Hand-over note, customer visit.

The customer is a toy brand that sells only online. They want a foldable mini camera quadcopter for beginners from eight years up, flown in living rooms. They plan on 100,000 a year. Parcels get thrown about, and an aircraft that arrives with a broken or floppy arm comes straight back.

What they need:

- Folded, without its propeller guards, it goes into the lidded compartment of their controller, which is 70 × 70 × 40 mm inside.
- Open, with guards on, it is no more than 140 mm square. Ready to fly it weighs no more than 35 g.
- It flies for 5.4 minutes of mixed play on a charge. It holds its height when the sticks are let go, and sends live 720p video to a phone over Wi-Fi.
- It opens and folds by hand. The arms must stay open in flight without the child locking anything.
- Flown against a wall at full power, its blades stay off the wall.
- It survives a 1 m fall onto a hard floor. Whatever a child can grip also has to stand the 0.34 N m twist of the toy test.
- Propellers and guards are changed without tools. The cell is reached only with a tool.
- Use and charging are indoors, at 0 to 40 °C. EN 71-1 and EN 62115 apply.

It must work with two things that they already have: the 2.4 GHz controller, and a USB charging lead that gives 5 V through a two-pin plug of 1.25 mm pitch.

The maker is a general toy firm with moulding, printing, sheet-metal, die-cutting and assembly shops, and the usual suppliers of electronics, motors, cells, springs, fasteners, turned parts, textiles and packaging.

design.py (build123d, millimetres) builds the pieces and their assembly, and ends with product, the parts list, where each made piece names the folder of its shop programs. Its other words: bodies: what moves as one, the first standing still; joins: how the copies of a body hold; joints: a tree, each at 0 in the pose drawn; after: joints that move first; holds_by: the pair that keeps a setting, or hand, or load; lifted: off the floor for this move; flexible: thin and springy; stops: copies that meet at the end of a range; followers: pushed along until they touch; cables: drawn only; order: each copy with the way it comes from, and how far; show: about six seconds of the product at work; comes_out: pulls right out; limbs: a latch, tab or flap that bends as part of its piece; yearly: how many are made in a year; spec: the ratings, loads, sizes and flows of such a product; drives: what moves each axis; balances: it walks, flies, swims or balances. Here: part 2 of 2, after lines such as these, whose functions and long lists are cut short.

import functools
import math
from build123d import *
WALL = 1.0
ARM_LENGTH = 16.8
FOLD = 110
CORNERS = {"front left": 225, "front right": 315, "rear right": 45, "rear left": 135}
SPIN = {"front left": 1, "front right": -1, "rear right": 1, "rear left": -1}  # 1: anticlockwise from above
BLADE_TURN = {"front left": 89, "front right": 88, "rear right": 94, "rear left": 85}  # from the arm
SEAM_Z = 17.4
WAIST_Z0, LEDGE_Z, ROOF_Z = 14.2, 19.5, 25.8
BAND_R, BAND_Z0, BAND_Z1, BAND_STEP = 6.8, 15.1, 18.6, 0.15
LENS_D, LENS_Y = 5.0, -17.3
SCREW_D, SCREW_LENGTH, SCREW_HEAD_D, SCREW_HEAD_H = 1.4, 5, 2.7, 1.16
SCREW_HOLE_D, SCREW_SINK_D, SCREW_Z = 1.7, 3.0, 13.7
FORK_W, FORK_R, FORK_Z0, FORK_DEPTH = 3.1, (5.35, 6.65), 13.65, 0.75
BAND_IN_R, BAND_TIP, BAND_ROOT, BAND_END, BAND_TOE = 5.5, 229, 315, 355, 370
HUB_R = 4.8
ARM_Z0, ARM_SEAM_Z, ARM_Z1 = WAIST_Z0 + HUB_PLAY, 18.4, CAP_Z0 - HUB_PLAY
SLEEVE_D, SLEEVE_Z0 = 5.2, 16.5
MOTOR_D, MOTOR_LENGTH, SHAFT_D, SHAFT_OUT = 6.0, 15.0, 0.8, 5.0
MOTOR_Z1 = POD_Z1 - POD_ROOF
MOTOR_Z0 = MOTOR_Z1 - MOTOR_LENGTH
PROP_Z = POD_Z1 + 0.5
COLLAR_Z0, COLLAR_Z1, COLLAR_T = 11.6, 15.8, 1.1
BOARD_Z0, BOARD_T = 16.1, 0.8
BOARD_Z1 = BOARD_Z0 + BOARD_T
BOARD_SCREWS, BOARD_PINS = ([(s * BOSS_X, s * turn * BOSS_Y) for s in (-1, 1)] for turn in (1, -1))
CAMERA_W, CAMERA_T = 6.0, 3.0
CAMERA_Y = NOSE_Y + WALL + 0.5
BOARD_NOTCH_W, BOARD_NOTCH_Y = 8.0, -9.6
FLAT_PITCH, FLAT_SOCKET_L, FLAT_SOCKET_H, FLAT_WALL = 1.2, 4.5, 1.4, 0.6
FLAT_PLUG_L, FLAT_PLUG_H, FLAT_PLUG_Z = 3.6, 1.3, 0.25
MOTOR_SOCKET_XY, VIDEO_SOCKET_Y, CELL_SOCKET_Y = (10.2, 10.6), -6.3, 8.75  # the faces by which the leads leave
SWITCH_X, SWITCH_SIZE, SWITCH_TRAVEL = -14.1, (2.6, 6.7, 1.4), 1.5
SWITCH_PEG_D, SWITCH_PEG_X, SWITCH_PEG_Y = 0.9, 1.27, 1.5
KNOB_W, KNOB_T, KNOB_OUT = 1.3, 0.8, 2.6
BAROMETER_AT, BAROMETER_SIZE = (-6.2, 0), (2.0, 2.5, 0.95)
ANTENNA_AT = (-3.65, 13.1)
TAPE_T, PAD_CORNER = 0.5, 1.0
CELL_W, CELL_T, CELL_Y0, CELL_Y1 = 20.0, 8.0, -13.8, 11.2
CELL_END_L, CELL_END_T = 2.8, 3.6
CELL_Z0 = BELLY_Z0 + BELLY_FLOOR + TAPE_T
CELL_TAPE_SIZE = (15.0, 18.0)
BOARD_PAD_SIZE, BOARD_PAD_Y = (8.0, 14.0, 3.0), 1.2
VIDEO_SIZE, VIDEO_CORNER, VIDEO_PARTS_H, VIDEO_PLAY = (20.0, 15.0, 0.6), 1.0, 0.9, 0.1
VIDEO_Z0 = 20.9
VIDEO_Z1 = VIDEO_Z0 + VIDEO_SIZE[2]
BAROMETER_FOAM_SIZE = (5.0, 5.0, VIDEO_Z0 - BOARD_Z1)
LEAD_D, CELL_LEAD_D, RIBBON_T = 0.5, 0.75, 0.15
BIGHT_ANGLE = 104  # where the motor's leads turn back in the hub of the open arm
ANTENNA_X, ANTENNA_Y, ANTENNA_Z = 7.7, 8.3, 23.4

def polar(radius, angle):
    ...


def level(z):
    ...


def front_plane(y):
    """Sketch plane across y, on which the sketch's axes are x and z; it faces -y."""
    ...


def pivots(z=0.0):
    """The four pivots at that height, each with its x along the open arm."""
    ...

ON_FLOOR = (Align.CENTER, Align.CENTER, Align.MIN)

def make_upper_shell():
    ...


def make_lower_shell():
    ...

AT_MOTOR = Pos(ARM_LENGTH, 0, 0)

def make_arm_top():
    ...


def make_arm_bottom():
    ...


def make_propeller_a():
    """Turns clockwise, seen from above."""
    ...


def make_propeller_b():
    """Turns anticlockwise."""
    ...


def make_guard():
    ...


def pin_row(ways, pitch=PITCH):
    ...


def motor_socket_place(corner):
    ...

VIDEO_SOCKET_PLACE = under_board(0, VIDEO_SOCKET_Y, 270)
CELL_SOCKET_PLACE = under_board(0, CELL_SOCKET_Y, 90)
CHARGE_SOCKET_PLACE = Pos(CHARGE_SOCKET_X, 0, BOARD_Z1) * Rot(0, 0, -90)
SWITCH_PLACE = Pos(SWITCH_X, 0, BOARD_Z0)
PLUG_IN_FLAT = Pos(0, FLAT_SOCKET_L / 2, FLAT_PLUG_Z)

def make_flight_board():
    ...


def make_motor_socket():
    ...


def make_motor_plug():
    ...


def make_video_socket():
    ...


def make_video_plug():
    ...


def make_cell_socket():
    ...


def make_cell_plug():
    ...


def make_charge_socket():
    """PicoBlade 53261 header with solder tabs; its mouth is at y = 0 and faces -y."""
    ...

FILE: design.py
def make_switch_body():
    """It hangs under the board; x = 0 is its face."""
    deep, long, high = SWITCH_SIZE
    with BuildPart() as body:
        Box(deep, long, high, align=(Align.MIN, Align.CENTER, Align.MAX))
        with Locations((0, 0, -high / 2)):
            Box(deep - 0.5, KNOB_W + SWITCH_TRAVEL + 0.2, KNOB_T + 0.1, align=(Align.MIN, Align.CENTER, Align.CENTER), mode=Mode.SUBTRACT)
        with Locations((0.4, 0, -high / 2)):
            Box(deep - 0.9, 3 * KNOB_W + SWITCH_TRAVEL, KNOB_T + 0.1, align=(Align.MIN, Align.CENTER, Align.CENTER), mode=Mode.SUBTRACT)
        with Locations(*[(SWITCH_PEG_X, s * SWITCH_PEG_Y) for s in (-1, 1)]):
            Cylinder(SWITCH_PEG_D / 2 - 0.08, 0.5, align=ON_FLOOR)
    return body.part


def make_switch_slider():
    deep, _, high = SWITCH_SIZE
    with BuildPart() as slider:
        with Locations((0.45, 0, -high / 2)):
            Box(deep - 1, 3 * KNOB_W, KNOB_T, align=(Align.MIN, Align.CENTER, Align.CENTER))
            Box(KNOB_OUT + 0.45, KNOB_W, KNOB_T, align=(Align.MAX, Align.CENTER, Align.CENTER))
    return slider.part


def make_barometer():
    with BuildPart() as chip:
        Box(*BAROMETER_SIZE, align=ON_FLOOR)
    return chip.part


def pad(width, length, thickness):
    with BuildPart() as sheet:
        with BuildSketch():
            RectangleRounded(width, length, PAD_CORNER)
        extrude(amount=thickness)
    return sheet.part


def make_barometer_foam():
    """Open-cell foam keeps light and the propellers' wash off the barometer. Its adhesive side is the upper one, on the video board;
    the chip's port breathes through the bare side, into which the chip presses a quarter deep. Drawn at its free thickness"""
    return pad(*BAROMETER_FOAM_SIZE)


def make_board_pad():
    """Stuck on the cell, it keeps the plugs of cell and video board home and gives as the pouch swells. Fitted, it is squeezed by 25 %; drawn at its free thickness"""
    return pad(*BOARD_PAD_SIZE)


def make_cell_tape():
    return pad(*CELL_TAPE_SIZE, TAPE_T)


def make_cell():
    """An 802025 pouch; the protection board lies under tape at its rear end."""
    with BuildPart() as cell:
        with Locations((0, CELL_Y0)):
            Box(CELL_W, CELL_Y1 - CELL_Y0, CELL_T, align=(Align.CENTER, Align.MIN, Align.MIN))
        fillet(cell.edges(), 1.0)
        with Locations((0, CELL_Y1 - 1, 0.5)):
            Box(CELL_W - 3, CELL_END_L + 1, CELL_END_T, align=(Align.CENTER, Align.MIN, Align.MIN))
    return cell.part


def make_video_board():
    """Video encoder, Wi-Fi chip, flash, crystal and the socket of the camera's ribbon."""
    with BuildPart() as board:
        with BuildSketch():
            RectangleRounded(*VIDEO_SIZE[:2], VIDEO_CORNER)
        extrude(amount=VIDEO_SIZE[2])
        with BuildSketch(level(VIDEO_SIZE[2])):
            for x, y, w, l in ((-4, 2.5, 7, 7), (4, 2, 5, 5), (-6, -3.2, 4, 3), (5.5, -3, 3.2, 2.5), (0, -6.3, 7, 2.2)):
                with Locations((x, y)):
                    Rectangle(w, l)
        extrude(amount=VIDEO_PARTS_H)
    return board.part


def make_camera():
    """Sensor head with a pinhole lens in a 5 mm barrel."""
    with BuildPart() as head:
        with BuildSketch(front_plane(CAMERA_Y)):
            Rectangle(CAMERA_W, CAMERA_W)
        extrude(amount=-CAMERA_T)
        with BuildSketch(Plane.XY):
            r = LENS_D / 2
            Polygon((0, CAMERA_Y), (r, CAMERA_Y), (r, LENS_Y + 0.25), (r - 0.25, LENS_Y), (1.1, LENS_Y), (0.55, LENS_Y + 0.45), (0, LENS_Y + 0.3), align=None)
        revolve(axis=Axis.Y)
    return head.part


def make_motor_stator():
    """Can, central tube with two bronze bushes and the ring magnet, and the end cap with the brushes."""
    r, top, bush = MOTOR_D / 2, MOTOR_LENGTH, SHAFT_D / 2 + 0.02
    with BuildPart() as stator:
        with BuildSketch(Plane.XZ) as section:
            Rectangle(r, top, align=Align.MIN)
            chamfer(section.vertices().group_by(Axis.X)[-1], 0.2)
            # the room of the rotor
            Polygon((0, 1.0), (1.0, 1.0), (1.0, 2.2), (r - 0.3, 2.2), (r - 0.3, top - 0.4), (1.0, top - 0.4), (1.0, top - 1.8), (2.0, top - 1.8), (2.0, 3.6),
                    (bush, 3.6), (bush, 5.1), (0.75, 5.1), (0.75, top - 1.5), (bush, top - 1.5), (bush, top), (0, top), align=None, mode=Mode.SUBTRACT)
        revolve(axis=Axis.Z)
    return stator.part


def make_motor_rotor():
    """Shaft, commutator and cup winding."""
    shaft, tip = SHAFT_D / 2, MOTOR_LENGTH + SHAFT_OUT
    with BuildPart() as rotor:
        with BuildSketch(Plane.XZ):
            Polygon((0, 1.05), (shaft, 1.05), (shaft, 1.3), (0.8, 1.3), (0.8, 2.6), (2.55, 2.6), (2.55, MOTOR_LENGTH - 1), (2.15, MOTOR_LENGTH - 1), (2.15, 3.5),
                    (shaft, 3.5), (shaft, tip - 0.15), (shaft - 0.15, tip), (0, tip), align=None)
        revolve(axis=Axis.Z)
    return rotor.part


def make_screw():
    with BuildPart() as screw:
        with BuildSketch(Plane.XZ):
            r, head = SCREW_D / 2, SCREW_HEAD_D / 2
            Polygon((0, -SCREW_LENGTH), (0.15, -SCREW_LENGTH), (r, 1.12 - SCREW_LENGTH), (r, 0), (head, 0), (head, 0.67), (0.95, SCREW_HEAD_H), (0, SCREW_HEAD_H), align=None)
        revolve(axis=Axis.Z)
        with BuildSketch(level(SCREW_HEAD_H)):
            for turn in (0, 90):
                Rectangle(1.5, 0.35, rotation=turn)
        extrude(amount=-0.6, mode=Mode.SUBTRACT)
    return screw.part


# The ways of the leads, each a list of (point, direction)
def bent_way(corners, radius):
    """Straight runs from corner to corner, joined by arcs."""
    points = [Vector(p) for p in corners]
    runs = [(b - a).normalized() for a, b in zip(points, points[1:])]
    way = [(points[0], runs[0])]
    for corner, before, after in zip(points[1:], runs, runs[1:]):
        half = math.radians(before.get_angle(after)) / 2
        reach, bulge = radius * math.tan(half), radius / math.cos(half) - radius
        way += [(corner - before * reach, before), (corner + (after - before).normalized() * bulge, (before + after).normalized()), (corner + after * reach, after)]
    way.append((points[-1], runs[-1]))
    return [way[0]] + [b for a, b in zip(way, way[1:]) if (b[0] - a[0]).dot(b[1]) > 0.03]


def way_through_hub(shift, high, low):
    """From the beam clockwise round the sleeve under the hub's roof, down in a wide bight, and back along the lug's trough to the fork.
    As the arm folds, the bight rolls on by half the angle and keeps its radius: nothing is left over to buckle. Gives the upper run, the bight and the lower run."""
    ring, bend, drop = (SLEEVE_D / 2 + HUB_R - WALL) / 2, 1.8, (high - low) / 2
    start = math.degrees(math.asin(bend / (ring + bend)))
    x, radius = polar(ring + bend, start)[0], ring - shift

    def along(arc, z, steps):
        return [(arc @ (k / steps) + Vector(0, 0, z), arc % (k / steps)) for k in range(steps + 1)]

    upper = along(CenterArc((x, -bend), bend + shift, 90, 90 - start), high, 2) + along(CenterArc((0, 0), radius, -start, BIGHT_ANGLE + start - 360), high, 8)[1:]
    lower = along(CenterArc((0, 0), radius, BIGHT_ANGLE, 180 - start - BIGHT_ANGLE), low, 2) + along(CenterArc((-x, bend), bend + shift, -start, start - 90), low, 2)[1:]
    bight = []
    for turn in range(30, 180, 30):
        up, out = polar(drop, turn)
        angle = BIGHT_ANGLE - math.degrees(out / ring)
        bight.append((Vector(*polar(radius, angle), low + drop + up), Vector(*polar(up * radius / ring, angle - 90), -out).normalized()))
    return upper, bight, lower


def held(body, way, place=Location()):
    plane = Plane(place)
    tidy = lambda v: [round(c, 3) for c in v]
    return [[body, tidy(plane.from_local_coords(p)), tidy(plane.from_local_coords(d) - plane.origin)] for p, d in way]


def plug_exit(socket, x, out=0.0):
    """Where a lead leaves its flat plug, or a point further out."""
    return (socket * PLUG_IN_FLAT * Pos(x, -FLAT_PLUG_L / 2 - out, FLAT_PLUG_H - 0.45)).position


def motor_lead(corner, pole):
    """From the end cap up the duct, through the beam's clips, round the hub and through the fork to the plug."""
    pivot, bend = PIVOT[corner], 3.1 * LEAD_D
    socket, row = pivot.inverse() * motor_socket_place(corner), pin_row(2, FLAT_PITCH)
    shift = math.copysign(LEAD_D / 2, plug_exit(socket, row[1 - pole]).Y - plug_exit(socket, row[pole]).Y)
    high, low = ARM_Z1 - WALL - 0.5, FORK_Z0 + 0.3
    x0, x1, dip = ARM_LENGTH - 0.55, ARM_LENGTH - 3.75, MOTOR_Z0 - bend - 0.06
    upper, bight, lower = way_through_hub(shift, high, low)
    in_arm = bent_way([(x0, shift, MOTOR_Z0), (x0, shift, dip), (x1, shift, dip), (x1, shift, high), upper[0][0]], bend)
    in_body = bent_way([lower[-1][0], (-FORK_R[1] - 0.3, -shift, low), plug_exit(socket, row[pole], 1.1), plug_exit(socket, row[pole])], bend)
    return held(f"{corner} arm", in_arm + upper[1:], pivot) + held("frame", bight + lower[:-1] + in_body, pivot)


def video_lead(x):
    """From the plug up through the board's notch and back to the pads under the video board."""
    start, bend = plug_exit(VIDEO_SOCKET_PLACE, x), 3.05 * LEAD_D
    front, back, high = BOARD_NOTCH_Y - 0.7, VIDEO_SOCKET_Y, VIDEO_Z0 - bend - 0.2
    return held("frame", bent_way([start, (start.X, front, start.Z), (start.X, front, high), (start.X, back, high), (start.X, back, VIDEO_Z0)], bend))


def cell_lead(x):
    """A quarter turn from the plug to the cell's end. The cell stands upright behind the socket while it is plugged in, and is then laid over it."""
    start, end = plug_exit(CELL_SOCKET_PLACE, x), CELL_Y1 + CELL_END_L - 0.8
    return held("frame", bent_way([start, (start.X, end, start.Z), (start.X, end, CELL_Z0 + 0.5 + CELL_END_T)], 4 * CELL_LEAD_D))


def camera_ribbon():
    """A slack loop under the head, then up between its ribs and back into the video board's socket."""
    y0, y1, foot, z = CAMERA_Y + CAMERA_T / 3, CAMERA_Y + CAMERA_T + 0.7, SEAM_Z - CAMERA_W / 2, VIDEO_Z1 + VIDEO_PARTS_H / 2
    corners = [(y0, foot), (y0, foot - 1.5), (y1, foot - 1.5), (y1, LEDGE_Z - 0.5), (BOARD_NOTCH_Y + 0.3, z), (0.1 - VIDEO_SIZE[1] / 2, z)]
    return held("frame", bent_way([(0, *corner) for corner in corners], 1.3))


def radio_antenna():
    """A quarter wave of stiff wire, up to the roof and along its rear slope."""
    x, y = ANTENNA_AT
    corners = [(x, y, BOARD_Z1), (x, y, BOARD_Z1 + 1.2), (-ANTENNA_X, y - 2, ANTENNA_Z - 1.5), (x, ANTENNA_Y, ANTENNA_Z), (ANTENNA_X, ANTENNA_Y, ANTENNA_Z), (ANTENNA_X + 1.5, y - 0.5, ANTENNA_Z - 2.5)]
    return held("frame", bent_way(corners, 1.6))


def video_antenna():
    """A quarter wave of stiff wire along the roof's front slope, 11 above the cell."""
    x, y = ANTENNA_X, -ANTENNA_Y
    corners = [(x, y + 6, VIDEO_Z1), (x, y + 6, ANTENNA_Z), (x, y, ANTENNA_Z), (-x, y, ANTENNA_Z), (-x - 1, y - 4, ANTENNA_Z - 1), (-x - 1, y - 5.5, ANTENNA_Z - 3.5)]
    return held("frame", bent_way(corners, 1.6))


PIVOT = dict(zip(CORNERS, pivots()))
MOTOR = {corner: place * AT_MOTOR for corner, place in PIVOT.items()}
PROPELLER = {corner: place * Pos(0, 0, PROP_Z) * Rot(0, 0, BLADE_TURN[corner]) for corner, place in MOTOR.items()}

if __name__ == "__main__":
    arm_top, arm_bottom, guard, screw = make_arm_top(), make_arm_bottom(), make_guard(), make_screw()
    stator, rotor, motor_socket, motor_plug = make_motor_stator(), make_motor_rotor(), make_motor_socket(), make_motor_plug()
    assembly = Compound(children=[
        Location() * make_lower_shell(),  # Lower shell-1
        Location() * make_upper_shell(),  # Upper shell-1
        *[place * Pos(0, 0, SCREW_Z) * Rot(180, 0, 0) * screw for place in PIVOT.values()],  # Pivot screw
        *[place * arm_top for place in PIVOT.values()],  # Arm top
        *[place * arm_bottom for place in PIVOT.values()],  # Arm bottom
        *[place * Pos(0, 0, MOTOR_Z0) * stator for place in MOTOR.values()],  # Motor stator
        *[place * Pos(0, 0, MOTOR_Z0) * rotor for place in MOTOR.values()],  # Motor rotor
        PROPELLER["front left"] * make_propeller_b(),  # Green propeller B-1
        PROPELLER["front right"] * make_propeller_a(),  # Green propeller A-1
        PROPELLER["rear right"] * make_propeller_b(),  # Black propeller B-1
        PROPELLER["rear left"] * make_propeller_a(),  # Black propeller A-1
        *[place * guard for place in MOTOR.values()],  # Guard
        Pos(0, 0, BOARD_Z0) * make_flight_board(),  # Flight board-1
        *[Pos(x, y, BOARD_Z0) * Rot(180, 0, 0) * screw for x, y in BOARD_SCREWS],  # Board screw
        *[motor_socket_place(corner) * motor_socket for corner in CORNERS],  # Motor socket
        *[motor_socket_place(corner) * PLUG_IN_FLAT * motor_plug for corner in CORNERS],  # Motor plug
        VIDEO_SOCKET_PLACE * make_video_socket(),  # Video socket-1
        VIDEO_SOCKET_PLACE * PLUG_IN_FLAT * make_video_plug(),  # Video plug-1
        CELL_SOCKET_PLACE * make_cell_socket(),  # Cell socket-1
        CELL_SOCKET_PLACE * PLUG_IN_FLAT * make_cell_plug(),  # Cell plug-1
        CHARGE_SOCKET_PLACE * make_charge_socket(),  # Charge socket-1
        SWITCH_PLACE * make_switch_body(),  # Power switch-1
        SWITCH_PLACE * Pos(0, SWITCH_TRAVEL / 2) * make_switch_slider(),  # Switch slider-1
        Pos(*BAROMETER_AT, BOARD_Z1) * make_barometer(),  # Barometer-1
        Pos(*BAROMETER_AT, BOARD_Z1) * make_barometer_foam(),  # Barometer foam-1
        Pos(0, (CELL_Y0 + CELL_Y1) / 2, CELL_Z0 - TAPE_T) * make_cell_tape(),  # Cell tape-1
        Pos(0, 0, CELL_Z0) * make_cell(),  # Cell-1
        Pos(0, 0, VIDEO_Z0) * make_video_board(),  # Video board-1
        Pos(0, BOARD_PAD_Y, CELL_Z0 + CELL_T) * make_board_pad(),  # Board pad-1
        Pos(0, 0, SEAM_Z) * make_camera(),  # Camera-1
    ])

UP, DOWN = [0, 0, 1], [0, 0, -1]
BLACK, GREEN, IVORY = "#26262a plastic", "#8fdc28 plastic", "#efe9d6 plastic"
MOTOR_NAME = "brushed coreless motor 615, 3.7 V 3 W, 1.8 ohm, 55000 rpm unloaded, 0.8 mm shaft, two of each hand"
SWITCH_NAME = "slide switch SPDT, PCM12 pattern with long knob, 6 V 0.3 A"
NUMBERED = list(enumerate(CORNERS, 1))
PROPELLER_NAME = {corner: f"{'Green' if 'front' in corner else 'Black'} propeller {'B' if SPIN[corner] > 0 else 'A'}-1" for corner in CORNERS}
LEAD_COLOURS = {-1: ("red", "blue"), 1: ("white", "black")}
ON_BOARD = ["Charge socket-1", "Barometer-1"]
UNDER_BOARD = [*[f"Motor socket-{k}" for k, _ in NUMBERED], "Video socket-1", "Cell socket-1"]
GUARD_WAY = 40


def connector(name, grams):
    return {"bought": f"Molex {name}", "material": "PA6", "finish": IVORY, "grams": grams}


def spot(place, z):
    return list((place * Pos(0, 0, z)).position)


def band_box(pivot):
    """The box round a band's free quarter."""
    corners = [spot(pivot * Rot(0, 0, BAND_ROOT) * Pos(x, y), z) for x, y, z in ((0.05, 0, BAND_Z0 - 0.05), (BAND_R + 0.5, -BAND_R - 0.5, BAND_Z1 + 0.1))]
    return [[round(pick(values), 2) for values in zip(*corners)] for pick in (min, max)]


product = {
    "name": "Folding toy camera quadcopter (pocket drone)",
    "yearly": 100000,
    "balances": True,
    "pieces": {
        "Lower shell": {"folder": "lower_shell", "material": "ABS", "finish": BLACK},
        "Upper shell": {"folder": "upper_shell", "material": "ABS", "finish": BLACK},
        "Arm top": {"folder": "arm_top", "material": "ABS", "finish": BLACK},
        "Arm bottom": {"folder": "arm_bottom", "material": "ABS", "finish": BLACK},
        "Guard": {"folder": "guard", "material": "PP", "finish": BLACK, "flexible": True},
        "Green propeller A": {"folder": "propeller_a", "material": "PP", "finish": GREEN},
        "Black propeller A": {"folder": "propeller_a", "material": "PP", "finish": BLACK},
        "Green propeller B": {"folder": "propeller_b", "material": "PP", "finish": GREEN},
        "Black propeller B": {"folder": "propeller_b", "material": "PP", "finish": BLACK},
        "Flight board": {"folder": "flight_board", "material": "FR4", "finish": "green"},
        "Barometer foam": {"folder": "barometer_foam", "material": "foam", "finish": "dark grey foam"},
        "Board pad": {"folder": "board_pad", "material": "foam", "finish": "dark grey foam"},
        "Cell tape": {"folder": "cell_tape", "material": "foam", "finish": "white foam"},
        "Pivot screw": {"bought": f"TAPPING {SCREW_D}x{SCREW_LENGTH}", "finish": "blackened steel"},
        "Board screw": {"bought": f"TAPPING {SCREW_D}x{SCREW_LENGTH}", "finish": "blackened steel"},
        "Motor stator": {"bought": MOTOR_NAME, "material": "steel", "finish": "chrome", "grams": 1.4},
        "Motor rotor": {"bought": MOTOR_NAME, "material": "steel", "finish": "copper", "grams": 0.3},
        "Cell": {"bought": "lithium polymer battery 802025, 3.7 V 0.29 Ah 25C, with protection board and thermistor", "finish": "aluminium", "grams": 7.7},
        "Video board": {"bought": "Wi-Fi 720p video module with wire antenna, 3.7 V 0.9 W", "material": "FR4", "finish": "#1c3f7a plastic", "grams": 0.9},
        "Camera": {"bought": "720p camera head with lens and ribbon, 6 x 6", "material": "PC", "finish": "#141416 plastic", "grams": 0.25},
        "Barometer": {"bought": "barometer BMP280", "finish": "nickel", "grams": 0.01},
        "Power switch": {"bought": SWITCH_NAME, "finish": "nickel", "grams": 0.06},
        "Switch slider": {"bought": SWITCH_NAME, "finish": IVORY, "grams": 0.01},
        "Motor socket": connector("Pico-EZmate connector header 78171-0002, 2.5 A", 0.03),
        "Motor plug": connector("Pico-EZmate connector plug 78172-0002, 2.5 A", 0.02),
        "Video socket": connector("Pico-EZmate connector header 78171-0003, 2.5 A", 0.04),
        "Video plug": connector("Pico-EZmate connector plug 78172-0003, 2.5 A", 0.03),
        "Cell socket": connector("Pico-EZmate connector header 78171-0005, two pins a pole and one for the thermistor, 5 A", 0.06),
        "Cell plug": connector("Pico-EZmate connector plug 78172-0005, two pins a pole and one for the thermistor, 5 A", 0.05),
        "Charge socket": connector("PicoBlade connector header 53261-0271, 1 A", 0.08),
    },
    "bodies": {
        "frame": ["Lower shell-1", "Upper shell-1"],
        **{f"{corner} arm": [f"Arm top-{k}", f"Arm bottom-{k}", f"Motor stator-{k}"] for k, corner in NUMBERED},
        **{f"{corner} rotor": [f"Motor rotor-{k}", PROPELLER_NAME[corner]] for k, corner in NUMBERED},
        **{f"{corner} guard": [f"Guard-{k}"] for k, corner in NUMBERED},
        "slider": ["Switch slider-1"],
    },
    "joins": [
        *[[f"Arm bottom-{k}", f"Arm top-{k}", "snap"] for k, _ in NUMBERED],
        *[[f"Motor stator-{k}", f"Arm top-{k}", "press"] for k, _ in NUMBERED],
        *[[PROPELLER_NAME[corner], f"Motor rotor-{k}", "press"] for k, corner in NUMBERED],
        *[[part, "Flight board-1", "solder"] for part in ON_BOARD + UNDER_BOARD + ["Power switch-1"]],
        # The plugs are held by their friction locks and pull out by hand
        *[[f"Motor plug-{k}", f"Motor socket-{k}", "press"] for k, _ in NUMBERED],
        ["Video plug-1", "Video socket-1", "press"],
        ["Cell plug-1", "Cell socket-1", "press"],
        ["Barometer foam-1", "Video board-1", "glue"],
        ["Cell tape-1", "Lower shell-1", "glue"],
        ["Cell-1", "Cell tape-1", "glue"],
        ["Board pad-1", "Cell-1", "glue"],
        ["Video board-1", "Upper shell-1", "glue"],
        ["Camera-1", "Upper shell-1", "glue"],
    ],
    "joints": [
        *[{"name": f"{corner} fold", "type": "hinge", "on": "frame", "moves": f"{corner} arm", "at": spot(PIVOT[corner], ARM_SEAM_Z), "axis": UP, "range": [0, FOLD],
           "holds_by": [f"Arm bottom-{k}", "Lower shell-1"], "after": {f"{other} guard": GUARD_WAY for other in CORNERS}} for k, corner in NUMBERED],
        *[{"name": f"{corner} rotor", "type": "hinge", "on": f"{corner} arm", "moves": f"{corner} rotor", "at": spot(MOTOR[corner], MOTOR_Z1), "axis": [0, 0, SPIN[corner]]} for corner in CORNERS],
        *[{"name": f"{corner} guard", "type": "slide", "on": f"{corner} arm", "moves": f"{corner} guard", "at": spot(MOTOR[corner], COLLAR_Z1), "axis": DOWN, "range": [0, GUARD_WAY],
           "comes_out": True, "lifted": True, "holds_by": [f"Guard-{k}", f"Arm bottom-{k}"]} for k, corner in NUMBERED],
        {"name": "power", "type": "slide", "on": "frame", "moves": "slider", "at": spot(SWITCH_PLACE, -SWITCH_SIZE[2] / 2), "axis": [0, -1, 0], "range": [0, SWITCH_TRAVEL],
         "holds_by": ["Switch slider-1", "Power switch-1"]},
    ],
    "stops": [
        *[{"joint": f"{corner} fold", "at": end, "between": [f"Arm bottom-{k}", "Lower shell-1"]} for k, corner in NUMBERED for end in (0, FOLD)],
        *[{"joint": "power", "at": end, "between": ["Switch slider-1", "Power switch-1"]} for end in (0, SWITCH_TRAVEL)],
    ],
    # The detent: the band round each hub bends outward, and its pawl drops behind a cam at either end of the swing.
    "limbs": [{"name": f"{corner} detent", "of": "Lower shell-1", "box": band_box(PIVOT[corner]),
               "at": spot(PIVOT[corner] * Pos(polar((BAND_R + BAND_IN_R) / 2, BAND_ROOT)), (BAND_Z0 + BAND_Z1) / 2), "axis": UP, "range": [0, 7]} for corner in CORNERS],
    "followers": [{"joint": f"{corner} detent", "between": [f"{corner} detent", f"Arm bottom-{k}"], "toward": -1} for k, corner in NUMBERED],
    # Direct drive, 0.64 mN m an ampere: 0.85 A lasting, 1.4 A in speeding up. With the propeller on, hover takes 18,900 rpm and 0.61 A;
    # full thrust is 25,000 rpm and 1.1 A, and 1.7 times the weight (1.5 times on a cell that has sagged to 3.3 V)
    "drives": [{"joint": f"{corner} rotor", "by": [f"Motor stator-{k}", f"Motor rotor-{k}"], "rated": 0.0005, "peak": 0.0009, "speed": 150000} for k, corner in NUMBERED],
    # Rails:
    #   VBAT  3.7 V from the cell through J6 (5 A; the cell gives 7.2 A), 1.9 A in hover and 4.7 A at most: the four motors, and Q5. The cell's own board cuts off a short, deep discharge, overcharge and heat
    #   VBUS  5 V from the USB lead at J7, 0.2 A: the charger U6, which reads the cell's thermistor, charges from 0 to 45 C only and lights the rear lamps until the cell is full. Through D5 it holds Q5 off, so nothing runs on the lead
    #   VSW   3.7 V behind the MOSFET Q5, whose gate the slide switch SW1 pulls down with 35 uA; 0.3 A: the regulator U5, and Q6
    #   VIDEO 3.7 V behind the MOSFET Q6, 0.25 A: the video board through J5. On the ground, with no wash, U1 turns it off after a minute, or when the barometer's thermometer reads 60 C
    #   +3V0  from U5, 40 mA: controller U1, inertial chip U2, barometer U3, receiver U4 and the four lamps
    # Each motor hangs between VBAT and its low-side MOSFET (Q1 to Q4) on two leads and a plug (J1 to J4, 2.5 A), 1.1 A at full thrust.
    # U1 reads each motor's current at a shunt of 50 milliohm (R41 to R44). It holds each to 1.4 A and the four together to 4.4 A, and stops all when one stalls (2 A in the pulse) for 0.2 s.
    # The camera's ribbon goes to the video board, whose third lead carries the phone's commands to U1.
    # Stop: SW1 turns Q5 off, which takes the controller's supply away, and the gates' pull-downs shut all four MOSFETs. There are no brakes or encoders.
    "cables": [
        *[{"d": LEAD_D, "finish": f"{colour} plastic", "through": motor_lead(corner, pole)} for corner in CORNERS for pole, colour in enumerate(LEAD_COLOURS[SPIN[corner]])],
        *[{"d": LEAD_D, "finish": f"{colour} plastic", "through": video_lead(x)} for x, colour in zip(pin_row(3, FLAT_PITCH), ("yellow", "black", "red"))],
        *[{"d": CELL_LEAD_D, "finish": f"{colour} plastic", "through": cell_lead(x)} for x, colour in zip(pin_row(5, FLAT_PITCH), ("red", "red", "white", "black", "black"))],
        {"d": RIBBON_T, "finish": "orange plastic", "through": camera_ribbon()},
        {"d": LEAD_D, "finish": "white plastic", "through": radio_antenna()},
        {"d": LEAD_D, "finish": "grey plastic", "through": video_antenna()},
    ],
    # Each plug comes crimped to the leads of its motor, cell or video board, and is listed where it is plugged in
    "order": [
        {"put": ["Upper shell-1"]},
        # The camera hangs on its ribbon and goes in with the video board
        *[{"put": copies, "from": DOWN, "travel": 20} for copies in (["Video board-1", "Camera-1"], ["Barometer foam-1"])],
        *[step for k, corner in NUMBERED for step in (
            {"group": f"{corner} arm", "steps": [
                {"put": [f"Arm top-{k}"]},
                {"put": [f"Motor stator-{k}", f"Motor rotor-{k}"], "from": DOWN, "travel": 20},
                {"put": [f"Arm bottom-{k}"], "from": DOWN, "travel": 15}]},
            {"put": [f"@{corner} arm"], "from": DOWN, "travel": 25})],
        {"group": "board", "steps": [
            {"put": ["Flight board-1"]},
            {"put": ON_BOARD, "from": UP, "travel": 8},
            {"put": UNDER_BOARD, "from": DOWN, "travel": 8},
            {"put": ["Power switch-1", "Switch slider-1"], "from": DOWN, "travel": 8}]},
        {"put": ["@board"], "from": DOWN, "travel": 20},
        {"put": ["Board screw-1", "Board screw-2"], "from": DOWN, "travel": 15},
        {"put": [*[f"Motor plug-{k}" for k, _ in NUMBERED], "Video plug-1", "Cell plug-1"], "from": DOWN, "travel": 10},
        {"group": "cell", "steps": [
            {"put": ["Cell-1"]},
            {"put": ["Board pad-1"], "from": UP, "travel": 8},
            {"put": ["Cell tape-1"], "from": DOWN, "travel": 8}]},
        {"put": ["@cell"], "from": DOWN, "travel": 20},
        {"put": ["Lower shell-1"], "from": DOWN, "travel": 20},
        {"put": [f"Pivot screw-{k}" for k, _ in NUMBERED], "from": DOWN, "travel": 15},
        {"put": list(PROPELLER_NAME.values()), "from": UP, "travel": 10},
        {"put": [f"Guard-{k}" for k, _ in NUMBERED], "from": DOWN, "travel": GUARD_WAY},
    ],
    "show": [
        {"move": {"power": SWITCH_TRAVEL}, "seconds": 0.4},
        {"move": {f"{corner} rotor": 1800 for corner in CORNERS}, "seconds": 2.6, "steady": True},
        {"move": {"power": 0, **{f"{corner} guard": GUARD_WAY for corner in CORNERS}}, "seconds": 0.8},
        {"move": {f"{corner} fold": FOLD for corner in CORNERS}, "seconds": 1.4},
        {"move": {f"{corner} fold": 0 for corner in CORNERS}, "seconds": 1.0},
        {"move": {f"{corner} guard": 0 for corner in CORNERS}, "seconds": 0.8},
    ],
    # Mass: an estimate, 29 g for the aircraft and 2 g for the guards. The power is the mean in play, with climbs; hover takes 7.2 W
    "spec": {"grams": 31, "volts": 3.7, "watts": 9.7, "run_hours": 0.09, "use": "toy", "celsius": [0, 40], "rpm": 18900},
}
